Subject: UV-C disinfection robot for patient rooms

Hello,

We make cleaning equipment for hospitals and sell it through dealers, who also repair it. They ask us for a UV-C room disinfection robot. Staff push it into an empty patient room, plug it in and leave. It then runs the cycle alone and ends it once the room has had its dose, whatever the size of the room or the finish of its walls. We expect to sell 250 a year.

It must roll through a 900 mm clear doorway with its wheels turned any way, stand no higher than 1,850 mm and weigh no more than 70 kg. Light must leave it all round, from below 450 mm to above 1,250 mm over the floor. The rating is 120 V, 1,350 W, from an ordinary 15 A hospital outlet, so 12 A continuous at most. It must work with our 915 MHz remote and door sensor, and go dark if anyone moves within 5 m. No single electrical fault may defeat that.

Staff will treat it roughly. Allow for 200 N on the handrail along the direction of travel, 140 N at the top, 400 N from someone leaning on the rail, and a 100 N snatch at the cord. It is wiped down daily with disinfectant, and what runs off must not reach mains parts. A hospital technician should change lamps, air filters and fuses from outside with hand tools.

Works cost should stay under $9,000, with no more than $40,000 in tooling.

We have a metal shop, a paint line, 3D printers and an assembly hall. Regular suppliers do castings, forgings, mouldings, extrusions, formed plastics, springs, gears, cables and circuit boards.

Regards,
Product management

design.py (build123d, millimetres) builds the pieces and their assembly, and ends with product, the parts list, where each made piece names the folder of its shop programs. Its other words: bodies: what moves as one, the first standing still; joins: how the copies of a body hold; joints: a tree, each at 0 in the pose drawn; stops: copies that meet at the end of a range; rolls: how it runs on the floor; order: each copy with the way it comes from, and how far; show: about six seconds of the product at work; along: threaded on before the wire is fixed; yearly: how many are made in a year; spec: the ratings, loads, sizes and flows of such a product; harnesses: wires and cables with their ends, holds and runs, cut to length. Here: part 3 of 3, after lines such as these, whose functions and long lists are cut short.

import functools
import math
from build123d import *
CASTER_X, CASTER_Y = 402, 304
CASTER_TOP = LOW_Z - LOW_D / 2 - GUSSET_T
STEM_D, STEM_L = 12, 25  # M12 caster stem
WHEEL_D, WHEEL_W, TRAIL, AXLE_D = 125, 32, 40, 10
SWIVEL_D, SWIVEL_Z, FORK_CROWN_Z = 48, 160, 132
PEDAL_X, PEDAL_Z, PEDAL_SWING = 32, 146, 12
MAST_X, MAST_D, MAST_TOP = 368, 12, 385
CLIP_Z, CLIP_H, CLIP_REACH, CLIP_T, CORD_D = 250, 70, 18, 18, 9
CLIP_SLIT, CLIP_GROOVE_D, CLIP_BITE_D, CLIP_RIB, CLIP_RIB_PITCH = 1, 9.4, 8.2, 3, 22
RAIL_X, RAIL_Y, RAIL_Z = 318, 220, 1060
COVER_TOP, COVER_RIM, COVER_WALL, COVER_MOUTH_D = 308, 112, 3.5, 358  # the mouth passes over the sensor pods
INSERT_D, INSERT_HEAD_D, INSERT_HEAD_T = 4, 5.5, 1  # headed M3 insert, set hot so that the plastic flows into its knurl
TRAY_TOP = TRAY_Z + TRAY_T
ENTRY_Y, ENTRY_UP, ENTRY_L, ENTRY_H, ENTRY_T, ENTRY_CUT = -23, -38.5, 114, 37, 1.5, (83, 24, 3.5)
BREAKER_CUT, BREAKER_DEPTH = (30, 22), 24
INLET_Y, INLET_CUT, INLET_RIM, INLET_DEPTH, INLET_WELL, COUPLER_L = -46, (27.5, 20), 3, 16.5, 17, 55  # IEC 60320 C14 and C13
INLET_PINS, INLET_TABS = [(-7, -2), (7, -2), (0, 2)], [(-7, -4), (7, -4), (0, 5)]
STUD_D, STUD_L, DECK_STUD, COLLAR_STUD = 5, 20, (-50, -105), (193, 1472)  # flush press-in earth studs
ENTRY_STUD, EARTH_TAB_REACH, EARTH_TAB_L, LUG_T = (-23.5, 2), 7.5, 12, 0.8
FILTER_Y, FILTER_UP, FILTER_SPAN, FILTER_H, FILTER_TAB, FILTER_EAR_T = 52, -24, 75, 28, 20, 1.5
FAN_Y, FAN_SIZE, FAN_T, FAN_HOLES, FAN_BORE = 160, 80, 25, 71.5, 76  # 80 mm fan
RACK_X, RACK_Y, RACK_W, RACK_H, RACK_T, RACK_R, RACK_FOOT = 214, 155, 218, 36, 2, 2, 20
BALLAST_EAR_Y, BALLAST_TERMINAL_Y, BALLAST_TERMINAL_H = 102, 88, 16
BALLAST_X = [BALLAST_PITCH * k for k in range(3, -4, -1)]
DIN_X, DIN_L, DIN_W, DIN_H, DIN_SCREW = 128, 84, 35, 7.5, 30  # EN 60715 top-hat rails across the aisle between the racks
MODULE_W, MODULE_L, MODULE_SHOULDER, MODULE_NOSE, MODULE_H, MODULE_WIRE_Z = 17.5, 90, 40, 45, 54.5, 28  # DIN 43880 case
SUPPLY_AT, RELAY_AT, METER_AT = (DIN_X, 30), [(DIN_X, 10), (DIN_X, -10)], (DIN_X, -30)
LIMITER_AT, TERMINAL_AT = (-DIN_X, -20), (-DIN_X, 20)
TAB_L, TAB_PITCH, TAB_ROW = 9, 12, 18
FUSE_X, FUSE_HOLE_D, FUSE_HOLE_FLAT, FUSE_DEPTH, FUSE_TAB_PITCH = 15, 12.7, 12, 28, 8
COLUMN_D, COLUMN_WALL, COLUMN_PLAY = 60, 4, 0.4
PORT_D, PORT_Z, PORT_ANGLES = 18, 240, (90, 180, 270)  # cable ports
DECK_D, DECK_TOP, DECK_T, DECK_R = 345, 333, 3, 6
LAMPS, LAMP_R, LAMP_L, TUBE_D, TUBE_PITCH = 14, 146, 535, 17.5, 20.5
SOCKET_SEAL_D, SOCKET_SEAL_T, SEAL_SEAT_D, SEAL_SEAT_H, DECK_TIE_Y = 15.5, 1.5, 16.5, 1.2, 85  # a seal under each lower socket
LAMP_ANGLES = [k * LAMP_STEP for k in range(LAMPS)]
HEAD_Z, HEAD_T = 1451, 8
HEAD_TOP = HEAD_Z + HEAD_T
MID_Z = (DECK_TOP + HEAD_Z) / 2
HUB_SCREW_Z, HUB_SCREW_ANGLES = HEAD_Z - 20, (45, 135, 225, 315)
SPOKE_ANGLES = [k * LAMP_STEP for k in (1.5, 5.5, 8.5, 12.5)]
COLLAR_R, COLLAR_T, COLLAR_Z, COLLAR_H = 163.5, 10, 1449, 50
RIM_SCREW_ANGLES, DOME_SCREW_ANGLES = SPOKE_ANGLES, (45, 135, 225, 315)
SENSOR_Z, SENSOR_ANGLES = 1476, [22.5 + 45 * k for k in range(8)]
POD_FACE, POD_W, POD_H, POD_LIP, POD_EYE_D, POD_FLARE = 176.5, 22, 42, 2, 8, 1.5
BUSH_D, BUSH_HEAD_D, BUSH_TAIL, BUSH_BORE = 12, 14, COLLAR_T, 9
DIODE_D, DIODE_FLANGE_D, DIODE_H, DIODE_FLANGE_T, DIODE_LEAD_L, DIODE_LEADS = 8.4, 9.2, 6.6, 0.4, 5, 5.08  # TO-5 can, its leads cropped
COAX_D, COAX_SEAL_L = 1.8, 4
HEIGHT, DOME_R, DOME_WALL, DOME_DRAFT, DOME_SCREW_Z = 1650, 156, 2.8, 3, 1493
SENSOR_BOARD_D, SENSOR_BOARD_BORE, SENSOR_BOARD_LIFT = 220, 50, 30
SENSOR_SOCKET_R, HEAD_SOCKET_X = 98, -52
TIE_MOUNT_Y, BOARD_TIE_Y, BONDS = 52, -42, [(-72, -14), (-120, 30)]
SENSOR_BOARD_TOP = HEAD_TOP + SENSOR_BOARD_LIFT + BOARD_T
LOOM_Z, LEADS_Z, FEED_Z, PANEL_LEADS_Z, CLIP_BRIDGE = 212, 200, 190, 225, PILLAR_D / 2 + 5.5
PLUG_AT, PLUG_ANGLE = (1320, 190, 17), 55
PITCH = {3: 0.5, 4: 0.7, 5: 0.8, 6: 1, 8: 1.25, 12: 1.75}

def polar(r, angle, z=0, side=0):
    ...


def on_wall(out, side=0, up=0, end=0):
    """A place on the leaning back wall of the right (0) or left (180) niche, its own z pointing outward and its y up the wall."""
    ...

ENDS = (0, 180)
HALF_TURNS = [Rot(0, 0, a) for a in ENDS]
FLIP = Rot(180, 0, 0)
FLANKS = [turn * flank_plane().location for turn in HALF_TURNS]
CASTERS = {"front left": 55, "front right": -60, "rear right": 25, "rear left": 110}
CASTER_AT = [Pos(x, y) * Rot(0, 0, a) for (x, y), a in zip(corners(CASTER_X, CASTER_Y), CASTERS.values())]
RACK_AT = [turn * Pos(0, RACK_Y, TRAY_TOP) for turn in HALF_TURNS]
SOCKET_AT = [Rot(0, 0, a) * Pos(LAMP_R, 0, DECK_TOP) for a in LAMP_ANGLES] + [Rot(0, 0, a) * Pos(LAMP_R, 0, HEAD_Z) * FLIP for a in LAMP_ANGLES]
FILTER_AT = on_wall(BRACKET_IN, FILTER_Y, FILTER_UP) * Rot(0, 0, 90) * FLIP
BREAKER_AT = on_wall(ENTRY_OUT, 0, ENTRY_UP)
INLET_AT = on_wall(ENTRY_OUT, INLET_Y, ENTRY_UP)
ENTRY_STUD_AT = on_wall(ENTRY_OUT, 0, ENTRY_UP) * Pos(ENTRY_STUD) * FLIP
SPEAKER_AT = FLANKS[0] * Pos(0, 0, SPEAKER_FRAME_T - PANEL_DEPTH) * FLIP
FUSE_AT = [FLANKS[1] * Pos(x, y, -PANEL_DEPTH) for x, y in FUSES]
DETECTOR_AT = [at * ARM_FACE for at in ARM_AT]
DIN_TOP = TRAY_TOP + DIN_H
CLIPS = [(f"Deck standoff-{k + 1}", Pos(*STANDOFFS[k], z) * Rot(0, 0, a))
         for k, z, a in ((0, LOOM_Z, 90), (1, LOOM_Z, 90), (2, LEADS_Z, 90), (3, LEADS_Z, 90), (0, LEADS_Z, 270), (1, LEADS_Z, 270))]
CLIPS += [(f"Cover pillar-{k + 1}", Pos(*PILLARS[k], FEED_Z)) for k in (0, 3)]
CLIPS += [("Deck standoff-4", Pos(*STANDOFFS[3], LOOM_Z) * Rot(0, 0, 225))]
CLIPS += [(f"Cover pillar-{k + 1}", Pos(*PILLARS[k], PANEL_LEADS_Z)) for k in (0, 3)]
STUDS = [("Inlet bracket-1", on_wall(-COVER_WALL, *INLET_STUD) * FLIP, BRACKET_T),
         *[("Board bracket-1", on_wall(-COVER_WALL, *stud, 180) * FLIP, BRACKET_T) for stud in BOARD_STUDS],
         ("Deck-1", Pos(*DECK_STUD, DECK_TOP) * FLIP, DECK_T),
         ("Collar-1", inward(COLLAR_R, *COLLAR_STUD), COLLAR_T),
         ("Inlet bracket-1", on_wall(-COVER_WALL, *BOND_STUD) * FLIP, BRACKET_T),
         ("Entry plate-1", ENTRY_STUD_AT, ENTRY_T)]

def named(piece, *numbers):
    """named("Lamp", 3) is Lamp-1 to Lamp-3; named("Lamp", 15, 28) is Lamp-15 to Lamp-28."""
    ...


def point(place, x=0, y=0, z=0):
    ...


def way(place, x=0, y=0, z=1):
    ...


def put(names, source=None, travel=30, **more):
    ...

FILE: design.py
def put_round(piece, angles, travel, each=1, inside=False):
    """One step for each direction round the tower."""
    return [put(named(piece, k * each + 1, (k + 1) * each), polar(-1 if inside else 1, a), travel) for k, a in enumerate(angles)]


def group(name, steps, source=None, travel=30):
    return [{"group": name, "steps": steps}, put("@" + name, source, travel)]


def thread(d, place, length, male=False, pitch=None):
    return {"male": male, "d": d, "pitch": pitch or PITCH[d], "from": point(place), "to": point(place, z=-length)}


def made(name, material, finish, **more):
    return {name: {"folder": name.lower().replace(" ", "_"), "material": material, "finish": finish, **more}}


def unit(name, sold_as, material, finish, grams, **more):
    return {name: {"bought": sold_as, "material": material, "finish": finish, "grams": grams, **more}}


def standard(size, *names):
    return {name: {"bought": size, "finish": "stainless steel"} for name in names}


ABOVE, BELOW, RIGHT, LEFT, REAR, FRONT = (0, 0, 1), (0, 0, -1), (1, 0, 0), (-1, 0, 0), (0, 1, 0), (0, -1, 0)
STEEL, STAINLESS, BAR, SHEET, PROFILE = "mild steel S235", "stainless steel 304", "aluminium 6061-T6", "aluminium 5052-H32", "aluminium 6063-T6"
FRAME_PAINT, BASE_PAINT, HEAD_PAINT = "#26384c paint", "#143f73 paint", "#2a6199 paint"
OUTWARD, INWARD = ([way(on_wall(0, end=a), z=s) for a in ENDS] for s in (1, -1))  # square to the two niches' walls
FLANK_OUT = [way(flank) for flank in FLANKS]
BRAKE_CASTER = "total-lock swivel castor 125 x 32 with brake, M12 x 25 stem, 100 kg"
UV_LAMP = "twin-tube UV-C lamp 2G11, 535 mm, 55 W, 254 nm, FEP shatter coat"  # run at 42 W, to suit a 15 A outlet

PIECES = {
    **made("Low rail", STEEL, FRAME_PAINT),
    **made("Bearer", STEEL, FRAME_PAINT),
    **made("Frame rib", STEEL, FRAME_PAINT),
    **made("Foot bearer", STEEL, FRAME_PAINT),
    **made("Weight bar", STEEL, FRAME_PAINT),
    **made("Crush sleeve", STEEL, "zinc steel"),
    **made("Caster plate", STEEL, FRAME_PAINT),
    **made("Caster boss", STEEL, FRAME_PAINT),
    **made("Cord mast", STEEL, FRAME_PAINT),
    **made("Cord clip", "PA12", "black plastic"),
    **made("Handrail half", STAINLESS, "stainless steel"),
    **made("Post", STAINLESS, "stainless steel"),
    **made("Post plate", STAINLESS, "stainless steel"),
    **made("Guard sleeve", STAINLESS, "stainless steel"),
    **made("Cover", "PC-ABS V0", BASE_PAINT),
    **made("Belly pan", "PC-ABS V0", BASE_PAINT),
    **made("Fan duct", "PVC", "grey plastic"),
    **made("Grille", SHEET, HEAD_PAINT),
    **made("Fuse hatch", "PC-ABS V0", "#16283f paint"),
    **made("Hatch gasket", "foam", "#1c2733 rubber"),  # closed-cell silicone sponge
    **made("Inset frame", SHEET, BASE_PAINT),
    **made("Rating plate", STAINLESS, "stainless steel"),
    **made("Tray", "galvanised steel DX51D", "zinc steel"),
    **made("Inlet bracket", STEEL, "zinc steel"),
    **made("Entry plate", STEEL, "zinc steel"),
    **made("Entry gasket", "foam", "#1c2733 rubber"),  # closed-cell silicone sponge
    **made("Board bracket", STEEL, "zinc steel"),
    **made("Speaker bracket", "galvanised steel DX51D", "zinc steel"),
    **made("Speaker gasket", "foam", "#1c2733 rubber"),  # closed-cell silicone sponge
    **made("Fuse bracket", "galvanised steel DX51D", "zinc steel"),
    **made("Ballast rack", SHEET, "aluminium"),
    **made("Deck standoff", BAR, "aluminium"),
    **made("Cover pillar", BAR, "aluminium"),
    **made("Pan spacer", BAR, "aluminium"),
    **made("Foot flange", BAR, "aluminium"),
    **made("Head flange", BAR, "aluminium"),
    **made("Column", BAR, "aluminium"),
    **made("Deck", SHEET, "aluminium"),
    **made("Deck gasket", "foam", "#1c2733 rubber"),  # closed-cell silicone sponge
    **made("Spoke", BAR, "aluminium"),
    **made("Middle ring", SHEET, "aluminium"),
    **made("Holder block", PROFILE, "#16283f anodised aluminium"),
    **made("Tip liner", "silicone", "#2b3a4d rubber"),
    **made("Head plate", BAR, "aluminium"),
    **made("Collar", SHEET, HEAD_PAINT),
    **made("Sensor pod", PROFILE, HEAD_PAINT),
    **made("Sensor bush", "PTFE", "white plastic"),
    **made("Dome", "acrylic", "#0d2a57 plastic"),
    **made("Dome gasket", "foam", "#1c2733 rubber"),  # silicone sponge
    **made("Detector bracket", SHEET, "aluminium"),
    **made("Main board", "FR4", "green plastic"),
    **made("Sensor board", "FR4", "green plastic"),
    **unit("Brake caster stem", BRAKE_CASTER, "steel", FRAME_PAINT, 130, threads=[thread(STEM_D, Pos(0, 0, CASTER_TOP) * FLIP, STEM_L, male=True)]),
    **unit("Brake caster fork", BRAKE_CASTER, "steel", FRAME_PAINT, 380),
    **unit("Brake caster wheel", BRAKE_CASTER, "polyurethane", "#1b232c plastic", 400),
    **unit("Brake pedal", BRAKE_CASTER, "PA6-GF30", "#1b232c plastic", 35),
    **unit("Lamp", UV_LAMP, "glass", "#e2fcff plastic", 105),
    **unit("Lamp cap", UV_LAMP, "ceramic", "#3f7fa6 plastic", 30),
    **unit("Lamp socket", "2G11 lamp holder, shunted, UV-resistant, push-in terminals, 2 A 600 V", "PBT-GF30 V0", "#3f7fa6 plastic", 22),
    **unit("Lamp ballast", "electronic instant-start ballast 120 V, 0.8 A, two UV-C lamps at 42 W, thermal cut-out, through-wiring push-in terminals 0.5 to 1.5 mm2", "steel", "white paint", 380),
    **unit("Fan", "fan 80 x 80 x 25, 12 V 2 W", "PBT-GF30 V0", "black plastic", 85),
    **unit("Filter guard", "120 mm guard for a snap-on air filter", "PA6", "black plastic", 25),
    **unit("Fan filter", "120 mm snap-on filter frame with washable mat", "PA6", "black plastic", 22),
    **unit("DIN rail", "top-hat rail EN 60715 35 x 7.5 x 84", "steel", "zinc steel", 30),
    **unit("Power supply", "DIN rail power supply, 120 V in, 12 V 15 W out, fused", "PC V0", "dark grey plastic", 78),
    **unit("Power relay", "modular lighting contactor, 2 normally open poles 25 A 277 V, 120 A inrush, 12 V 2 W coil", "PC V0", "black plastic", 105),
    **unit("Current transducer", "DIN rail AC current transducer 20 A, self-powered, 0 to 3 V out", "PC V0", "blue plastic", 70),
    **unit("Inrush limiter", "modular inrush current limiter 120 V 16 A, 23 A peak, with bypass relay and thermal fuse", "PC V0", "grey plastic", 120),
    **unit("Terminal block", "modular distribution terminal block 32 A 300 V, two poles with two branches each", "PA6 V0", "grey plastic", 100),
    **unit("Fuse holder", "shock-safe snap-in panel fuse holder 5 x 20, 10 A 250 V, 6.3 tabs, with ceramic T8A fuse", "PBT-GF30 V0", "black plastic", 8),
    **unit("Earth tab", "angled earth tab 6.3 x 0.8 for an M5 stud, tinned, toothed eye", "brass", "zinc steel", 1.1),
    **unit("Breaker switch", "two-pole rocker switch with thermal circuit breaker (resettable fuse) 15 A 125 V, splash-proof front", "PA6 V0", "black plastic", 35),
    **unit("Mains filter", "mains filter 20 A 250 V, 6.3 tabs, earthed can", "steel", "zinc steel", 190),

    **unit("Speaker", "loudspeaker 8 ohm 2 W, 91 x 73 frame, waterproof plastic cone", "steel", "black paint", 120),
    **unit("Photodiode", "SiC UV-C photodiode, TO-5, 1 mm2, 230 to 285 nm", "steel", "chrome", 1),
    **unit("Aerial", "quarter-wave whip aerial 902 to 928 MHz, 50 ohm, solder pin", "ABS", "black plastic", 6),
    **unit("Motion detector", "60 GHz FMCW radar presence detector, 120 x 120 deg, to 5 m, zone set over I2C, 12 V 15 mA, contact opens on presence or loss of supply",
           "ABS", "white plastic", 8),
    **unit("Power inlet", "mains inlet IEC 60320 C14, snap-in for 1.5 mm, 15 A 250 V (UL), 6.3 tabs, sealed pins and rim", "PA6 V0", "black plastic", 10),
    **unit("Cord coupler", "latching coupler IEC 60320 C13, 15 A 125 V, moulded on the cord", "PVC", "black plastic", 30),
    **unit("Mains plug", "hospital-grade mains plug NEMA 5-15P, 15 A 125 V", "PA6", "dark grey plastic", 60),
    **unit("Grommet", "rubber grommet 14 x 18", "silicone", "black rubber", 1.2),
    **unit("Coax grommet", "push-in rubber grommet for a 9 mm bore and 1.8 mm cable", "silicone", "light grey rubber", 0.5),
    **unit("Head bushing", "snap grommet 40 x 44", "PA6", "black plastic", 4),
    **unit("Tie mount", "self-adhesive cable tie mount 19 x 19", "PA6", "white plastic", 0.8),
    **unit("Deck tie mount", "self-adhesive cable tie mount 19 x 19", "PA6", "white plastic", 0.8),
    **unit("Column seal", "V-ring VA-60", "silicone", "light grey rubber", 7),
    **unit("Socket seal", "flat sealing ring 12 x 15.5 x 1.5, 50 Shore A", "silicone", "light grey rubber", 0.13),
    **unit("Pillar clip", "snap-on cable tie mount for 16 mm tube", "PA6", "black plastic", 1.2),
    **unit("Board spacer", "hexagon spacer M3 x 30, male and female", "brass", "brass", 6,
           threads=[thread(3, Pos(), 6, male=True), thread(3, Pos(0, 0, SENSOR_BOARD_LIFT), 8)]),
    **unit("Entry spacer", "self-clinching spacer, unthreaded, 4.2 x 7.1 x 7", "steel", "zinc steel", 1.4),
    **unit("Cover insert", "headed heat-set insert M3 x 3.5", "brass", "brass", 0.3, threads=[thread(3, Pos(0, 0, INSERT_HEAD_T), INSERT_HEAD_T + COVER_WALL)]),
    **unit("Spoke washer", "large washer 4.3 x 12 x 1, captive on its screw", "stainless steel", "stainless steel", 0.8),
    # screws without a lock nut, and the caster stems, have a nylon locking patch; liquid lockers would craze cover and dome
    **standard("ISO7380 M3x6", "Main board screw", "Speaker screw"),
    **standard("ISO7380 M3x10", "Socket screw", "Inset screw", "Sensor board screw", "Detector screw"),
    **standard("ISO7380 M3x16", "Pod screw"),
    **standard("ISO7380 M3x25", "Clip screw"),
    **standard("ISO7380 M3x30", "Block screw"),
    **standard("ISO7380 M4x5", "Filter screw"),
    **standard("ISO7380 M4x8", "Ballast screw", "Rack screw", "Rail screw", "Earth screw"),
    **standard("ISO7380 M4x10", "Hub screw", "Panel screw"),
    **standard("ISO7380 M4x12", "Dome screw", "Entry screw"),
    **standard("ISO7380 M4x16", "Spoke screw", "Collar screw", "Filter guard screw"),
    **standard("ISO7380 M4x35", "Fan screw"),
    **standard("ISO7380 M6x16", "Spacer screw", "Bracket screw", "Pillar screw", "Standoff screw",
               "Pan screw", "Cover screw", "Deck screw", "Head screw"),
    **standard("ISO7380 M6x25", "Guard screw"),
    **standard("ISO7380 M8x35", "Frame bolt"),
    **standard("ISO7380 M8x45", "Foot screw"),
    **standard("ISO10511 M3", "Clip nut", "Detector nut"),
    **standard("ISO10511 M4", "Filter guard nut"),
    **standard("ISO7040 M5", "Earth nut"),
    **standard("ISO7040 M8", "Frame nut"),
    **standard("ISO7089 M6", "Pan washer", "Cover washer"),
    **standard("CLINCH M4", "Tray nut M4", "Rack nut"),
    **standard("CLINCH M6", "Rib nut", "Bracket nut"),
    **standard("STANDOFF M3x12", "Board standoff"),
    **standard("STUD M5x20", "Earth stud"),
}

MODULES = {"DIN rail-1": {"Power supply-1": SUPPLY_AT, "Power relay-1": RELAY_AT[0], "Power relay-2": RELAY_AT[1], "Current transducer-1": METER_AT},
           "DIN rail-2": {"Inrush limiter-1": LIMITER_AT, "Terminal block-1": TERMINAL_AT}}
MODULE_AT = MODULES["DIN rail-1"] | MODULES["DIN rail-2"]

JOINS = [
    # low frame: MIG welded in a jig
    ["Low rail-1", "Low rail-2", "weld"],
    *[[f"Weight bar-{k}", f"Low rail-{k}", "weld"] for k in (1, 2)],
    *[[bearer, rail, "weld"] for bearer in named("Bearer", 2) for rail in named("Low rail", 2)],
    *[[f"Caster plate-{k + 1}", f"Low rail-{k // 2 + 1}", "weld"] for k in range(4)],
    *[[f"Caster boss-{k}", f"Caster plate-{k}", "weld"] for k in range(1, 5)],
    ["Cord mast-1", "Caster plate-3", "weld"],
    *[[rib, bearer, "weld"] for rib in named("Frame rib", 2) for bearer in named("Bearer", 2) + named("Foot bearer", 2)],
    ["Cord clip-1", "Cord mast-1", "clamp"],
    # guard and column foot: TIG welded
    ["Handrail half-1", "Handrail half-2", "weld"],
    *[[f"Post-{k + 1}", f"Handrail half-{half}", "weld"] for k, half in enumerate((1, 2, 2, 1))],
    *[[f"Post-{k + 1}", f"Post plate-{k // 2 + 1}", "weld"] for k in range(4)],
    ["Column-1", "Foot flange-1", "weld"],
    # self-clinching fasteners
    *[[nut, "Tray-1", "press"] for nut in named("Tray nut M4", 24)],
    *[[f"Rib nut-{k + 1}", f"Frame rib-{k // 6 + 1}", "press"] for k in range(12)],
    *[[f"Rack nut-{k + 1}", f"Ballast rack-{k // LAMPS + 1}", "press"] for k in range(2 * LAMPS)],
    *[[part, "Inlet bracket-1", "press"] for part in named("Bracket nut", 4)],
    *[[part, "Board bracket-1", "press"] for part in named("Bracket nut", 5, 8) + named("Board standoff", 4)],
    *[[spacer, "Entry plate-1", "press"] for spacer in named("Entry spacer", 2)],
    *[[f"Earth stud-{k}", host, "press"] for k, (host, _, _) in enumerate(STUDS, 1)],
    *[[module, rail, "snap"] for rail, modules in MODULES.items() for module in modules],
    *[[f"Fan filter-{k}", f"Filter guard-{k}", "snap"] for k in (1, 2)],
    ["Breaker switch-1", "Entry plate-1", "snap"],
    ["Power inlet-1", "Entry plate-1", "snap"],
    ["Cord coupler-1", "Power inlet-1", "snap"],
    *[[holder, "Fuse bracket-1", "snap"] for holder in named("Fuse holder", 2)],
    *[[grommet, "Column-1", "snap"] for grommet in named("Grommet", 3)],
    ["Head bushing-1", "Head flange-1", "snap"],
    *[[mount, "Head plate-1", "glue"] for mount in named("Tie mount", 2)],
    ["Tie mount-3", "Sensor board-1", "glue"],
    *[[mount, "Deck-1", "glue"] for mount in named("Deck tie mount", 2)],
    ["Aerial-1", "Sensor board-1", "solder"],
    ["Column seal-1", "Column-1", "press"],
    ["Entry gasket-1", "Entry plate-1", "glue"],
    *[[f"Pillar clip-{k}", pillar, "snap"] for k, (pillar, _) in enumerate(CLIPS, 1)],
    *[[duct, "Belly pan-1", "glue"] for duct in named("Fan duct", 2)],
    ["Rating plate-1", "Cover-1", "glue"],
    *[[sleeve, "Cover-1", "glue"] for sleeve in named("Guard sleeve", 16)],
    *[[insert, "Cover-1", "press"] for insert in named("Cover insert", 8)],
    ["Hatch gasket-1", "Fuse hatch-1", "glue"],
    ["Speaker gasket-1", "Speaker-1", "glue"],
    ["Deck gasket-1", "Deck-1", "glue"],
    ["Dome gasket-1", "Collar-1", "glue"],
    *[[f"Lamp-{k}", f"Lamp cap-{k}", "glue"] for k in range(1, 2 * LAMPS + 1)],  # cemented by the lamp's maker
    *[[f"Tip liner-{k}", f"Lamp-{k}", "press"] for k in range(1, 2 * LAMPS + 1)],
    *[[f"Lamp cap-{k}", f"Lamp socket-{k}", "snap"] for k in range(1, 2 * LAMPS + 1)],
    *[[f"Photodiode-{k}", f"Sensor bush-{k}", "press"] for k in range(1, 9)],
    *[[f"Coax grommet-{k}", f"Sensor bush-{k}", "press"] for k in range(1, 9)],
    *[[bush, "Collar-1", "press"] for bush in named("Sensor bush", 8)],
]

CASTER_PARTS = [[f"Brake {part}-{k}" for part in ("caster stem", "caster fork", "caster wheel", "pedal")] for k in range(1, 5)]
BODIES, JOINTS, STOPS = {"tower": ["Tray-1"]}, [], []
for corner, at, (_, fork, wheel, pedal) in zip(CASTERS, CASTER_AT, CASTER_PARTS):
    BODIES |= {f"{corner} fork": [fork], f"{corner} wheel": [wheel], f"{corner} pedal": [pedal]}
    JOINTS += [{"name": f"{corner} swivel", "type": "hinge", "on": "tower", "moves": f"{corner} fork", "at": point(at, z=SWIVEL_Z), "axis": ABOVE},
               {"name": f"{corner} wheel", "type": "hinge", "on": f"{corner} fork", "moves": f"{corner} wheel",
                "at": point(at, TRAIL, 0, WHEEL_D / 2), "axis": way(at, *REAR)},
               # the caster's own over-centre spring holds the pedal, which also locks the swivel
               {"name": f"{corner} brake", "type": "hinge", "on": f"{corner} fork", "moves": f"{corner} pedal",
                "at": point(at, PEDAL_X, 0, PEDAL_Z), "axis": way(at, *REAR), "range": [0, PEDAL_SWING], "holds_by": [pedal, fork]}]
    STOPS += [{"joint": f"{corner} brake", "at": 0, "between": [pedal, fork]},
              {"joint": f"{corner} brake", "at": PEDAL_SWING, "between": [pedal, wheel]}]

ORDER = [
    *[{"group": f"rib {k + 1}", "steps": [put(f"Frame rib-{k + 1}"), put(named("Rib nut", 6 * k + 1, 6 * k + 3), INWARD[k]),
                                          put(named("Rib nut", 6 * k + 4, 6 * k + 6), INWARD[1 - k])]} for k in (0, 1)],
    *group("low frame", [put("Low rail-1"), put(named("Bearer", 2), REAR), put("Low rail-2", REAR, 400), put("@rib 1", BELOW, 220), put("@rib 2", BELOW, 220),
                         put(named("Foot bearer", 2), ABOVE), put(named("Weight bar", 2), BELOW), put(named("Caster plate", 4), BELOW, 120),
                         put(named("Caster boss", 4), ABOVE), put("Cord mast-1", ABOVE)]),
    *[put(parts, BELOW, 120) for parts in CASTER_PARTS],
    *group("tray", [put("Tray-1"), put(named("Tray nut M4", 24), BELOW), put(named("Fan", 2), ABOVE), put(named("Fan screw", 8), ABOVE, 50),
                    put(named("Pan spacer", 4), BELOW), put(named("Spacer screw", 4), ABOVE, 50)], ABOVE, 350),
    put(named("Frame bolt", 4), ABOVE, 50),
    *group("column", [put("Foot flange-1"), put("Column-1", ABOVE), *put_round("Grommet", PORT_ANGLES, 30)], ABOVE, 300),
    put(named("Foot screw", 4), ABOVE, 60),
    put(named("Crush sleeve", 8), BELOW, 50),
    put(named("Frame nut", 8), BELOW, 50),
    *[step for k in (0, 1) for step in group(f"rack {k + 1}", [
        put(f"Ballast rack-{k + 1}"), put(named("Rack nut", 14 * k + 1, 14 * k + 14), BELOW, 45),
        put(named("Lamp ballast", 7 * k + 1, 7 * k + 7), ABOVE), put(named("Ballast screw", 14 * k + 1, 14 * k + 14), ABOVE, 40),
        put(named("Cover pillar", 2 * k + 1, 2 * k + 2), ABOVE), put(named("Pillar screw", 2 * k + 1, 2 * k + 2), BELOW, 55)], ABOVE, 300)],
    put(named("Rack screw", 8), ABOVE, 70),
    put(named("Deck standoff", 4), ABOVE, 100),
    put(named("Standoff screw", 4), BELOW, 50),
    *[put(f"Pillar clip-{k}", way(at, *RIGHT), 20) for k, (_, at) in enumerate(CLIPS, 1)],
    put(named("DIN rail", 2), ABOVE, 80),
    put(named("Rail screw", 4), ABOVE, 80),
    put(list(MODULE_AT), ABOVE, 80),
    *group("speaker", [put("Speaker bracket-1"), put("Speaker-1", FLANK_OUT[0]), put(named("Speaker screw", 4), FLANK_OUT[0]),
                       put("Speaker gasket-1", FLANK_OUT[0])], ABOVE, 160),
    *group("fuses", [put("Fuse bracket-1"), put(named("Fuse holder", 2), FLANK_OUT[1], 50)], ABOVE, 160),
    put(named("Panel screw", 4), ABOVE, 160),
    *group("inlet", [put("Inlet bracket-1"), put(named("Bracket nut", 4), INWARD[0]), put(["Earth stud-1", "Earth stud-6"], OUTWARD[0], 50),
                     put("Mains filter-1", INWARD[0]), put(named("Filter screw", 2), INWARD[0], 50)], OUTWARD[0], 80),
    *group("control", [put("Board bracket-1"), put(named("Bracket nut", 5, 8), INWARD[1]), put(named("Board standoff", 4) + named("Earth stud", 2, 3), OUTWARD[1], 50),
                       put("Main board-1", INWARD[1]), put(named("Main board screw", 4), INWARD[1])], OUTWARD[1], 80),
    put(named("Bracket screw", 2), OUTWARD[0]),
    put(named("Bracket screw", 3, 4), OUTWARD[1]),
    put(["Earth nut-1", "Earth nut-6"], INWARD[0]),
    *group("pan", [put("Belly pan-1"), put(named("Filter guard", 2), BELOW), put(named("Filter guard screw", 8), BELOW),
                   put(named("Filter guard nut", 8), ABOVE, 60), put(named("Fan duct", 2), ABOVE, 60)], BELOW, 120),
    put(named("Pan washer", 4), BELOW),
    put(named("Pan screw", 4), BELOW),
    # the deck is fitted out and wired on the bench
    *group("deck", [put("Deck-1"), put("Earth stud-4", ABOVE), put("Deck gasket-1", ABOVE, 50), put(named("Deck tie mount", 2), BELOW, 50),
                    put(named("Socket seal", LAMPS), ABOVE), put(named("Lamp socket", LAMPS), ABOVE), put(named("Socket screw", 2 * LAMPS), ABOVE, 40),
                    put("Earth nut-4", BELOW, 50)], ABOVE, 1200),
    put(named("Deck screw", 4), ABOVE, 50),
    put("Earth nut-3", INWARD[1]),
    put("Column seal-1", ABOVE, 1200),
    *put_round("Spoke", SPOKE_ANGLES[:2], 180),
    put("Middle ring-1", ABOVE, 600),
    *put_round("Spoke washer", SPOKE_ANGLES, 30),
    *put_round("Spoke screw", SPOKE_ANGLES, 30),
    put("Head flange-1", ABOVE),
    *put_round("Hub screw", HUB_SCREW_ANGLES, 45),
    put("Head plate-1", ABOVE),
    put(named("Head screw", 6), ABOVE),
    put(["Head bushing-1", *named("Tie mount", 2), *named("Board spacer", 4)], ABOVE),
    put("Earth screw-1", ABOVE),
    put("Earth nut-2", INWARD[1]),
    *[put(f"Lamp socket-{k}", path=[(0, 0, -20), polar(80, a)]) for k, a in enumerate(LAMP_ANGLES, LAMPS + 1)],
    *[put(named("Socket screw", 2 * k - 1, 2 * k), path=[(0, 0, -40), polar(80, a)]) for k, a in enumerate(LAMP_ANGLES, LAMPS + 1)],
    *[{"group": f"sensor {k}", "steps": [put(f"Photodiode-{k}"), put(f"Sensor bush-{k}", polar(1, a)), put(f"Coax grommet-{k}", polar(-1, a))]}
      for k, a in enumerate(SENSOR_ANGLES, 1)],
    *group("collar", [put("Collar-1"), put("Earth stud-5", polar(1, COLLAR_STUD[0])),
                      *[put(f"@sensor {k + 1}", polar(1, a)) for k, a in enumerate(SENSOR_ANGLES)],
                      *put_round("Sensor pod", SENSOR_ANGLES, 30), *put_round("Pod screw", SENSOR_ANGLES, 30, inside=True),
                      put("Dome gasket-1", ABOVE)], ABOVE, 60),
    *put_round("Collar screw", RIM_SCREW_ANGLES, 30),
    put("Earth nut-5", polar(-1, COLLAR_STUD[0])),
    put("Earth screw-2", ABOVE),
    *[{"group": f"detector {k}", "steps": [put(f"Detector bracket-{k}"), put(f"Motion detector-{k}", way(at)), put(named("Detector screw", 2 * k - 1, 2 * k), way(at)),
                                           put(named("Detector nut", 2 * k - 1, 2 * k), way(at, *BELOW))]} for k, at in enumerate(DETECTOR_AT, 1)],
    *group("sensor board", [put("Sensor board-1"), put("Aerial-1", ABOVE), put("Tie mount-3", ABOVE), *[put(f"@detector {k}", ABOVE) for k in range(1, 5)],
                            put(named("Detector screw", 9, 12), ABOVE), put(named("Detector nut", 9, 12), BELOW)], ABOVE),
    put(named("Sensor board screw", 4), ABOVE),
    put("Dome-1", ABOVE, 60),
    *put_round("Dome screw", DOME_SCREW_ANGLES, 30),
    # the cover passes over the finished tower; for service only the guard and the entry plate come off before it
    *group("cover", [put("Cover-1"), put("Rating plate-1", ABOVE, 120),
                     *[put(named("Cover insert", 4 * k + 1, 4 * k + 4), FLANK_OUT[k]) for k in (0, 1)],
                     *[put(named("Guard sleeve", 8 * k + 1, 8 * k + 8), INWARD[k]) for k in (0, 1)]], ABOVE, 1600),
    put(named("Cover washer", 4), ABOVE),
    put(named("Cover screw", 4), ABOVE),
    put("Grille-1", FLANK_OUT[0]),
    *group("hatch", [put("Fuse hatch-1"), put("Hatch gasket-1", way(FLANKS[1], *BELOW))], FLANK_OUT[1]),
    *[step for k, out in enumerate(FLANK_OUT) for step in (put(f"Inset frame-{k + 1}", out), put(named("Inset screw", 4 * k + 1, 4 * k + 4), out))],
    *group("entry", [put("Entry plate-1"), put([*named("Entry spacer", 2), "Earth stud-7"], OUTWARD[0]), put("Earth tab-1", INWARD[0]), put("Earth nut-7", INWARD[0]),
                     put("Entry gasket-1", INWARD[0]), put(["Power inlet-1", "Breaker switch-1"], OUTWARD[0], 50)], OUTWARD[0], 120),
    put(named("Entry screw", 2), OUTWARD[0]),
    put("Cord coupler-1", OUTWARD[0], 100),
    put("Mains plug-1", RIGHT),
    put("Cord clip-1", ABOVE, 150),
    put(named("Clip screw", 2), REAR),
    put(named("Clip nut", 2), FRONT),
    *[step for k, at in enumerate(SOCKET_AT, 1) for step in group(f"lamp {k}", [
        put([f"Lamp-{k}", f"Lamp cap-{k}"]), put(f"Tip liner-{k}", way(at))], way(at, *RIGHT), 60)],
    *put_round("Holder block", LAMP_ANGLES, 40),
    *put_round("Block screw", LAMP_ANGLES, 40, each=2),
    *group("guard", [put("Handrail half-1"), put("Handrail half-2", REAR), put(named("Post", 4), BELOW),
                     put("Post plate-1", LEFT), put("Post plate-2", RIGHT)], ABOVE, 1450),
    put(named("Guard screw", 8), OUTWARD[0]),
    put(named("Guard screw", 9, 16), OUTWARD[1]),
    *[put(f"Fan filter-{k}", path=[(0, 0, -15), (0, s * 300, 0)]) for k, s in ((1, 1), (2, -1))],  # by hand, with the tower on its wheels
]

# ================================================================ wiring but for the cord
# 120 V, 11.3 A: plug > cord > inlet > 15 A two-pole breaker switch > filter > relay 1 > relay 2 > current transducer > inrush limiter
#     (23 A peak) > terminal block > two T8A fuses behind the rear hatch > two chains of seven ballasts, 5.6 A each. The breaker cuts everything.
# Lamps, 0.45 A and 42 W each: every ballast feeds one lower socket and the socket above it. Each rack's leads end in two keyed
#     plugs, one for a loom under the deck and one for a cable in the column; each pair has a colour of its own.
# 12 V, 0.83 A, with speech and radio 1.18 A, of 1.25 A: power supply, fed ahead of the relays > main board J1 > relay coils
#     (J1, 0.16 A each), fans (J2, J3, 0.17 A each), speaker (J4), and the sensor board with its radio (J5), which feeds the four
#     motion detectors (its J11 to J14, 15 mA each).
# Link: RS-485 in the head cable, main board J5 > sensor board J9, with an SM712 TVS array beside each of the two sockets.
# Earth: inlet > stud on the inlet bracket > frame, which is masked under both plated brackets and the tray. The entry plate, deck,
#     head plate and collar have a wire each. The bare guard is bolted metal to metal through its sleeves, and so is the column's masked foot.
# Stop: either relay alone cuts the lamps. Relay 1 needs pulses from the main board's controller; relay 2 needs pulses from the
#     sensor board's, and the four motion detectors' closed contacts in series. A pin that sticks, high or low, drops its relay in 0.1 s.
#     Each controller pulses only while it hears coded "run" messages from both remote and door sensor, and latches any trip.
#     Before a cycle each relay closes alone, and the transducer shows whether the other has welded.
# Presence: each detector watches a quarter of the room, down to 47 to 56 degrees below level. It measures range and bearing, and counts only
#     what moves inside its zone, which the head sets to the walls of the room that is chosen on the remote. Unset, the zone is the full 5 m.
# The remote with its stop button and the door sensor are separate goods
MAINS_AMPS, BALLAST_AMPS, LAMP_AMPS, LAMP_WIRE = 11.3, 0.8, 0.45, "AWG20 PTFE"
LAMP_COLOURS = ("brown", "red", "orange", "yellow", "blue", "violet", "grey")
LOOM_PLUG_Y, LOOM_PLUG_Z = 105, {"lower": 280, "upper": PORT_Z}
# free lengths for the seven ballasts of a rack: from the ballast to its loom, and from the looms to the lower and the upper socket
LOOM_TAILS, LOWER_LEADS, UPPER_LEADS = (115, 55, 100, 75, 100, 55, 115), (215, 170, 120, 80, 80, 120, 170), (200, 165, 135, 115, 115, 135, 165)
MAINS_WIRE, BRANCH_WIRE, EARTH_WIRE = "AWG14", "AWG18", "AWG14 green-yellow"  # AWG14 bears the breaker's 15 A, solid AWG18 the fuses' 8 A
HALVES, BASE_WIRED = ("rear", "front"), "Bracket screw-4"
CLIP_X = MAST_X + CLIP_REACH
PERMIT_CHAIN = ("ARMED", "CLEAR1", "CLEAR2", "CLEAR3", "PERMIT")
PAST_SPOKES = 16  # each cable passes the crossed spokes in a quarter of its own, so far from the column's axis


def end(on, by, at, out, **more):
    return {"on": on, "by": by, "at": list(at), "out": list(out), **more}


def pair(first, second, size, amps, nets=("L", "N"), colours=("black", "white"), pins=(1, 2)):
    """Two wires from the given pins of the first end to pins 1 and 2 of the second."""
    return [[net, f"{first}.{pin}", f"{second}.{k}", f"{size} {colour}", amps] for k, (net, colour, pin) in enumerate(zip(nets, colours, pins), 1)]


def link(name, after, first, length, second, size, amps, nets, colours=("black", "white"), via=(), cover=None):
    """A harness of two wires between two ends."""
    run = ["a", length, *map(list, via), "b"]
    return {"name": name, "after": after, "ends": {"a": first, "b": second}, "runs": [{"via": run, "cover": cover} if cover else run],
            "wires": pair("a", "b", size, amps, nets, colours)}


def clip_tie(k, side=1):
    """The tie on pillar clip k."""
    at = CLIPS[k - 1][1]
    return {"tie": f"Pillar clip-{k}", "at": point(at, CLIP_BRIDGE + 3), "along": way(at, 0, side, 0)}


def stud_lug(k, out):
    _, at, wall = STUDS[k - 1]
    return end(f"Earth stud-{k}", "ring M5", point(at, z=wall), out, row=way(at))


def plate_lug(k, out):
    return end(f"Earth screw-{k}", "ring M4", (*BONDS[k - 1], HEAD_TOP), out, row=ABOVE)


def earth_wire(name, after, first, length, second):
    return {"name": name, "after": after, "ends": {"a": first, "b": second}, "runs": [["a", length, "b"]], "wires": [["PE", "a.1", "b.1", EARTH_WIRE]]}


def inlet_tabs(k, **more):
    return end("Power inlet-1", "spade 6.3", point(INLET_AT, 0, INLET_TABS[k][1], -INLET_DEPTH - TAB_L), INWARD[0], row=REAR, **more)


def mains_terminals(on, out):
    """The two screw terminals in a rail module's left or right end face."""
    x, y = MODULE_AT[on]
    return end(on, "ferrule", (x + out[0] * MODULE_L / 2, y, DIN_TOP + MODULE_WIRE_Z), out, row=REAR, pitch=8)


def top_terminals(on, side=0, pitch=5):
    """Two small terminals in a rail module's left shoulder."""
    x, y = MODULE_AT[on]
    return end(on, "ferrule", (x - (MODULE_L + MODULE_NOSE) / 4, y + side, DIN_TOP + MODULE_SHOULDER), ABOVE, row=REAR, pitch=pitch)


def breaker_tabs(side):
    at = point(BREAKER_AT, side * TAB_ROW / 2, 0, -BREAKER_DEPTH - TAB_L)
    return end("Breaker switch-1", "spade 6.3", at, INWARD[0], row=way(BREAKER_AT, *REAR), pitch=TAB_PITCH)


def filter_tabs(side):
    return end("Mains filter-1", "spade 6.3", point(FILTER_AT, side * FILTER_TAB, 0, FILTER_H + TAB_L), INWARD[0], row=REAR, pitch=TAB_PITCH)


def ballast_terminals(k, x, side):
    """Ballast k counts from 0; side -1 is its lamp end and 1 its mains end."""
    rack = RACK_AT[k // 7]
    at = point(rack, BALLAST_X[k % 7] + x, side * BALLAST_TERMINAL_Y, RACK_H + BALLAST_TERMINAL_H)
    return end(f"Lamp ballast-{k + 1}", "spring", at, ABOVE, row=way(rack, *RIGHT), pitch=5)


def socket_terminals(k):
    return end(f"Lamp socket-{k + 1}", "spring", point(SOCKET_AT[k], z=-HEAD_T), way(SOCKET_AT[k], *BELOW), row=way(SOCKET_AT[k], *REAR), pitch=3.5)


def lamp_pair(k, first, first_pin, second, second_pin):
    """The two wires of lamp k, which counts from 0, between the given pins and the next ones."""
    return [[f"LAMP{k + 1}{'AB'[n]}", f"{first}.{first_pin + n}", f"{second}.{second_pin + n}", f"{LAMP_WIRE} {LAMP_COLOURS[k % 7]}", LAMP_AMPS] for n in (0, 1)]


def loom_pin(k):
    return 2 * (k % 7) + 1


def loom_plug(half, tier, out, **more):
    turn = HALF_TURNS[half]
    return {"by": "Mini-Fit 2x7", "at": point(turn, 0, LOOM_PLUG_Y, LOOM_PLUG_Z[tier]), "out": way(turn, *out), "row": way(turn, *RIGHT),
            "keyed": {"lower": "white housing", "upper": "black housing"}[tier], **more}


def rack_leads(half):
    """From the seven ballasts of one rack to its two plugs."""
    turn, lamps = HALF_TURNS[half], range(7 * half, 7 * half + 7)
    holds = {"first": clip_tie(3 + 2 * half), "last": clip_tie(4 + 2 * half, -1), "fork": {"at": point(turn, 0, LOOM_PLUG_Y + 15, LEADS_Z), "along": way(turn, *REAR)}}
    runs = [[f"b{k}", LOOM_TAILS[k % 7], to] for k, to in zip(lamps, ("first", "first", "fork", "fork", "fork", "last", "last"))]
    runs += [["first", 110, "fork"], ["last", 110, "fork"], ["fork", 105, "lower"], ["fork", 60, "upper"]]
    plugs = {tier: loom_plug(half, tier, REAR, mates=f"{tier.title()} lamps {HALVES[half]}.plug") for tier in LOOM_PLUG_Z}
    return {"name": f"Rack leads {HALVES[half]}", "after": BASE_WIRED, "holds": holds, "runs": runs,
            "ends": {f"b{k}": ballast_terminals(k, 0, -1) for k in lamps} | plugs,
            "wires": [wire for k in lamps for wire in lamp_pair(k, f"b{k}", 1, "lower", loom_pin(k)) + lamp_pair(LAMPS + k, f"b{k}", 3, "upper", loom_pin(k))]}


def socket_loom(half, tier, after, tie, leads, source):
    """Seven pairs from the source end, by way of a tie, to the sockets of one tier."""
    first = 7 * half + LAMPS * (tier == "upper")
    lamps = range(first, first + 7)
    plug = loom_plug(half, tier, FRONT, mates=f"Rack leads {HALVES[half]}.{tier}", after="Tie mount-1")
    return {"name": f"{tier.title()} lamps {HALVES[half]}", "after": after, "holds": {"tie": tie},
            "ends": {"plug": plug} | {f"s{k}": socket_terminals(k) for k in lamps},
            "runs": [{"via": ["tie", leads[k % 7], f"s{k}"], "cover": "twisted"} for k in lamps],
            "wires": [wire for k in lamps for wire in lamp_pair(k, source, loom_pin(k), f"s{k}", 1)]}


def lower_loom(half):
    turn = HALF_TURNS[half]
    tie = {"tie": f"Deck tie mount-{half + 1}", "at": point(turn, 0, DECK_TIE_Y, DECK_TOP - DECK_T - 9), "along": way(turn, *REAR)}
    loom = socket_loom(half, "lower", "Socket screw-1", tie, LOWER_LEADS, "plug")
    loom["runs"].insert(0, {"via": ["plug", 70, "tie"], "cover": "braid"})
    return loom


def upper_loom(half):
    """A cable of seven pairs climbs the column; its jacket ends under the head."""
    turn = HALF_TURNS[half]
    tie = {"tie": f"Tie mount-{half + 1}", "at": point(turn, 0, TIE_MOUNT_Y, HEAD_TOP + 9), "along": way(turn, *REAR)}
    loom = socket_loom(half, "upper", "Tie mount-1", tie, UPPER_LEADS, "jacket")
    loom["ends"]["jacket"] = {"by": "strip", "at": point(turn, 0, 12, HEAD_Z - 30), "along": ABOVE}
    climb = [point(turn, x, y, PORT_Z + z) for x, y, z in ((0, 28, 0), (4, 2, 12), (8, -8, 45))] + [point(turn, 0, PAST_SPOKES, MID_Z)]
    loom["runs"][:0] = [["plug", 1254, *climb, "jacket"], {"via": ["jacket", 78, "tie"], "cover": "braid"}]
    cores = [[net, str(pin), str(pin), size.split()[-1], amps] for pin, (net, _, _, size, amps) in enumerate(loom["wires"], 1)]
    return {**loom, "cables": [{"kind": "14x0.5 PTFE cable 600 V, laid up in pairs", "d": 7.7, "from": "plug", "to": "jacket", "cores": cores}]}


def ballast_feed(half):
    """From the terminal block through a fuse to the nearest ballast of one rack, and on from ballast to ballast."""
    s, name, amps = 1 - 2 * half, HALVES[half].title(), round(7 * BALLAST_AMPS, 1)
    chain, nets = list(range(7 * half, 7 * half + 7))[::-s], (f"L_{name.upper()}", "N_LAMPS")
    fuse = end(f"Fuse holder-{half + 1}", "spade 6.3", point(FUSE_AT[half], z=-FUSE_DEPTH - TAB_L), way(FUSE_AT[half], *BELOW), row=RIGHT, pitch=FUSE_TAB_PITCH)
    holds, runs = {"tie": clip_tie(7 + half, s)}, [{"via": ["tie", 150, "b"], "cover": "twisted"}]
    if half:  # the front chain's live wire goes to the rear and back
        holds |= {"fork": {"at": [-DIN_X - 20, 0, PANEL_LEADS_Z - 20], "along": FRONT}, "rear": clip_tie(10)}
        runs += [["a", 46, "fork", 140, "tie"], {"via": ["fork", 140, "rear", 210, "fuse"], "cover": "twisted"}]
    else:
        runs += [{"via": ["a", 125, "tie", 200, "fuse"], "cover": "twisted"}]
    feed = {"name": f"{name} ballast feed", "after": BASE_WIRED, "holds": holds, "runs": runs,
            "ends": {"a": top_terminals("Terminal block-1", s * MODULE_W / 2, 7), "fuse": fuse, "b": ballast_terminals(chain[0], -s * 10, 1)},
            "wires": [["L_LAMPS", "a.1", "fuse.1", f"{MAINS_WIRE} black", amps], [nets[0], "fuse.2", "b.1", f"{BRANCH_WIRE} black", amps],
                      [nets[1], "a.2", "b.2", f"{BRANCH_WIRE} white", amps]]}
    return [feed] + [link(f"{name} ballast link {n}", BASE_WIRED, ballast_terminals(a, s * 10, 1), 60, ballast_terminals(b, -s * 10, 1),
                          BRANCH_WIRE, round((7 - n) * BALLAST_AMPS, 1), nets) for n, (a, b) in enumerate(zip(chain, chain[1:]), 1)]


def mains_link(name, first, length, second, net, after=BASE_WIRED):
    return link(name, after, first, length, second, MAINS_WIRE, MAINS_AMPS, ("L" + net, "N" + net))


def detector_lead(k):
    """Supply, one contact of the permit's chain, and the bus that sets the zone; k counts from 0."""
    nets = ("+12V", "GND", *PERMIT_CHAIN[k:k + 2], "SDA", "SCL")
    return {"name": f"Motion detector {k + 1}", "after": "Sensor board screw-1",
            "ends": {"board": {"board": "Sensor board-1", "ref": f"J{11 + k}"},
                     "detector": end(f"Motion detector-{k + 1}", "lead", point(DETECTOR_AT[k]), way(DETECTOR_AT[k], *BELOW), row=way(DETECTOR_AT[k], *RIGHT), pitch=1.5)},
            "runs": [["board", 95, "detector"]],
            "wires": [[net, f"board.{pin}", f"detector.{pin}", f"AWG26 {colour}", 0.015]
                      for pin, (net, colour) in enumerate(zip(nets, ("red", "black", "yellow", "white", "blue", "violet")), 1)]}


def diode_pigtail(k, angle):
    """Soldered to the bare photodiode, gripped by the grommet in its bush, and only plugged in at the head."""
    return {"name": f"Photodiode {k}", "after": f"Photodiode-{k}",
            "ends": {"diode": end(f"Photodiode-{k}", "solder", polar(POD_FACE - POD_LIP - DIODE_H - DIODE_LEAD_L, angle, SENSOR_Z), polar(-1, angle)),
                     "board": {"board": "Sensor board-1", "ref": f"J{k}", "after": "Sensor board screw-1"}},
            "holds": {"grommet": {"by": f"Coax grommet-{k}", "at": polar(COLLAR_R - BUSH_TAIL + 1, angle, SENSOR_Z), "along": polar(-1, angle), "after": f"Coax grommet-{k}"}},
            "runs": [["diode", 7.4, "grommet", 80, "board"]],
            "cables": [{"kind": "low-noise coax 0.08 mm2", "d": COAX_D, "from": "diode", "to": "board",
                        "cores": [[f"PD{k}", "1", "1", "white", 0.001], ["GND", "2", "2", "screen", 0.001]]}]}


HARNESSES = [
    # the cord is a 5 m set; only the 2 m up to where it leaves the floor for the wall outlet are laid
    {"name": "Cord", "after": "Cord clip-1",
     "ends": {"plug": end("Mains plug-1", "screw", PLUG_AT, polar(-1, PLUG_ANGLE)),
              "coupler": end("Power inlet-1", "C13", point(INLET_AT, z=INLET_RIM + COUPLER_L), OUTWARD[0], drawn="Cord coupler-1")},
     "holds": {name: {"by": "Cord clip-1", "at": [CLIP_X, CASTER_Y, CLIP_Z + CLIP_H / 2 + s * CLIP_RIB_PITCH], "along": BELOW} for name, s in (("top", 1), ("bottom", -1))},
     "runs": [["plug", 1453, [1200, 55, 6], [1080, 0, 6], [880, 0, 6], [720, 25, 6], [615, 110, 90], [585, 200, 230], [510, 270, 360], [425, 300, 410],
               [CLIP_X, CASTER_Y, 355], "top", 2 * CLIP_RIB_PITCH, "bottom", 468, [CLIP_X, 300, 228], [CLIP_X, 255, 200], [375, 100, 215], [365, -5, 225], "coupler"]],
     "cables": [{"kind": "3x2.08 SJT hospital-grade mains cord", "d": CORD_D, "from": "plug", "to": "coupler",
                 "cores": [["L", "1", "1", "black", MAINS_AMPS], ["N", "2", "2", "white", MAINS_AMPS], ["PE", "3", "3", "green-yellow", 0]]}]},
    earth_wire("Inlet earth", BASE_WIRED, inlet_tabs(2), 140, stud_lug(1, REAR)),
    earth_wire("Entry plate earth", BASE_WIRED,
               end("Earth tab-1", "spade 6.3", point(ENTRY_STUD_AT, 0, EARTH_TAB_REACH, ENTRY_T + EARTH_TAB_L), INWARD[0], row=REAR), 140, stud_lug(6, REAR)),
    mains_link("Inlet to breaker", inlet_tabs(0, pitch=14), 62, breaker_tabs(-1), "", "Breaker switch-1"),
    mains_link("Breaker to filter", breaker_tabs(1), 125, filter_tabs(1), "_SWITCHED"),
    earth_wire("Deck earth", "Socket screw-1", {**stud_lug(3, FRONT), "after": "Deck screw-1"}, 270, stud_lug(4, LEFT)),
    earth_wire("Collar earth", "Collar screw-4", plate_lug(2, FRONT), 60, stud_lug(5, polar(1, COLLAR_STUD[0] - 95))),
    {"name": "Filter to relay and supply", "after": BASE_WIRED,
     "ends": {"filter": filter_tabs(-1), "relay": mains_terminals("Power relay-1", RIGHT), "supply": mains_terminals("Power supply-1", RIGHT)},
     "holds": {"fork": {"at": [200, 20, 178], "along": BELOW}},
     "runs": [["filter", 55, "fork", 45, "relay"], ["fork", 45, "supply"]],
     "wires": pair("filter", "relay", MAINS_WIRE, MAINS_AMPS, ("L_CLEAN", "N_CLEAN")) + pair("filter", "supply", MAINS_WIRE, 0.2, ("L_CLEAN", "N_CLEAN"))},
    mains_link("Relay to relay", mains_terminals("Power relay-1", LEFT), 45, mains_terminals("Power relay-2", LEFT), "_RELAY1"),
    mains_link("Relay to transducer", mains_terminals("Power relay-2", RIGHT), 45, mains_terminals("Current transducer-1", RIGHT), "_RELAY2"),
    link("Transducer to limiter", BASE_WIRED, mains_terminals("Current transducer-1", LEFT), 170, mains_terminals("Inrush limiter-1", RIGHT),
         MAINS_WIRE, MAINS_AMPS, ("L_METERED", "N_METERED"), via=[(0, -COLUMN_D / 2 - 6, DIN_TOP + MODULE_WIRE_Z)], cover="twisted"),
    mains_link("Limiter to terminals", mains_terminals("Inrush limiter-1", LEFT), 65, mains_terminals("Terminal block-1", LEFT), "_LAMPS"),
    *ballast_feed(0),
    *ballast_feed(1),
    {"name": "Control", "after": BASE_WIRED,
     "ends": {"board": {"board": "Main board-1", "ref": "J1"}, "supply": top_terminals("Power supply-1"),
              "coil1": top_terminals("Power relay-1"), "coil2": top_terminals("Power relay-2"), "meter": top_terminals("Current transducer-1")},
     "holds": {"left": clip_tie(1, -1), "right": clip_tie(2, -1)},
     "runs": [{"via": ["board", 140, "left", 190, "right"], "cover": "braid"},
              ["right", 60, "meter"], ["right", 70, "coil2"], ["right", 90, "coil1"], ["right", 110, "supply"]],
     "wires": pair("board", "supply", "AWG22", 0.85, ("VIN", "GND"), ("red", "black")) + pair("board", "coil1", "AWG22", 0.16, ("+12V", "K1"), ("orange", "violet"), (3, 4))
     + pair("board", "coil2", "AWG22", 0.16, ("+12V", "K2"), ("orange", "grey"), (5, 6)) + pair("board", "meter", "AWG22", 0.01, ("ISENSE", "GND"), ("yellow", "black"), (7, 8))},
    *[link(f"{name} fan", BASE_WIRED, {"board": "Main board-1", "ref": ref}, 275, end(fan, "lead", (-FAN_SIZE / 2, s * (FAN_Y - 25), TRAY_TOP + 12), LEFT),
           "AWG24", 0.17, ("+12V", "FAN"), ("red", "black"), [(-208, s * 34, 165), (-185, s * 48, 124), (-100, s * 120, 122)], "twisted")
      for name, ref, fan, s in (("Rear", "J3", "Fan-1", 1), ("Front", "J2", "Fan-2", -1))],
    {"name": "Speaker", "after": BASE_WIRED,
     "ends": {"a": {"board": "Main board-1", "ref": "J4"}, "b": end("Speaker-1", "lead", point(SPEAKER_AT, -16, 0, 17), LEFT)},
     "holds": {"tie": clip_tie(11, -1)}, "runs": [{"via": ["a", 125, "tie", 200, "b"], "cover": "twisted"}],
     "wires": pair("a", "b", "AWG24", 0.4, ("SPEAKER", "GND"), ("red", "black"))},
    *[loom(half) for half in (0, 1) for loom in (rack_leads, lower_loom, upper_loom)],
    *[detector_lead(k) for k in range(4)],

    {"name": "Head", "after": "Tie mount-1",
     "ends": {"main": {"board": "Main board-1", "ref": "J5", "fitted_in_place": True}, "sensor": {"board": "Sensor board-1", "ref": "J9", "after": "Sensor board screw-1"},
              "stud": stud_lug(2, BELOW), "plate": plate_lug(1, RIGHT)},
     "holds": {"foot": {"at": [-70, 0, PORT_Z], "along": RIGHT}, "head": {"at": [0, 0, HEAD_TOP - 5], "along": ABOVE},
               "earth": clip_tie(9), "relief": {"tie": "Tie mount-3", "at": [0, BOARD_TIE_Y, SENSOR_BOARD_TOP + 7.5], "along": FRONT}},
     "runs": [["main", 155, "foot"], ["stud", 175, "earth", 75, "foot"],
              {"via": ["foot", 1280, [-25, 0, PORT_Z], [10, 0, PORT_Z + 40], [PAST_SPOKES, 0, MID_Z], "head"], "cover": "ties"},
              ["head", 66, "relief", 175, [HEAD_SOCKET_X / 2, -80, SENSOR_BOARD_TOP + 35], "sensor"], ["head", 70, "plate"]],
     "cables": [{"kind": "5x0.14 screened cable, link as a twisted pair", "d": 4.7, "from": "main", "to": "sensor",
                 "cores": [["+12V", "1", "1", "red", 0.15], ["GND", "2", "2", "black", 0.15], ["LINK_A", "3", "3", "white", 0.01], ["LINK_B", "4", "4", "blue", 0.01],
                           ["PERMIT", "5", "5", "yellow", 0.001], ["GND", "6", "6", "screen", 0]]}],
     "wires": [["PE", "stud.1", "plate.1", EARTH_WIRE]]},
    *[diode_pigtail(k, a) for k, a in enumerate(SENSOR_ANGLES, 1)],
]

product = {
    "name": "Mobile UV-C room disinfection robot",
    "yearly": 250,
    "pieces": PIECES,
    "bodies": BODIES,
    "joins": JOINS,
    "joints": JOINTS,
    "stops": STOPS,
    # no wheel is driven: a hand on the rail pushes it
    "rolls": {"along": LEFT, "wheels": [[f"{corner} wheel", parts[2]] for corner, parts in zip(CASTERS, CASTER_PARTS)]},
    "order": ORDER,
    "harnesses": HARNESSES,
    "show": [{"move": {f"{corner} swivel": -angle for corner, angle in CASTERS.items()}, "seconds": 1},
             {"move": {"roll": 600}, "seconds": 2},
             {"move": {f"{corner} brake": PEDAL_SWING for corner in CASTERS}, "seconds": 0.5},
             {"light": True, "seconds": 3}],
    "spec": {"size": [None, None, HEIGHT], "grams": 64500, "volts": 120, "watts": 1350,
             "loads": [{"on": "Handrail half-1", "newtons": 200, "way": RIGHT, "at": [-RAIL_X, -10, RAIL_Z]},
                       {"on": "Collar-1", "newtons": 140, "way": RIGHT, "at": [-COLLAR_R, 0, HEAD_TOP]},
                       {"on": "Handrail half-1", "newtons": 400, "way": BELOW, "at": [0, -RAIL_Y, RAIL_Z]},
                       {"on": "Cord mast-1", "newtons": 100, "way": RIGHT, "at": [MAST_X, CASTER_Y, CLIP_Z + CLIP_H]}]},
}
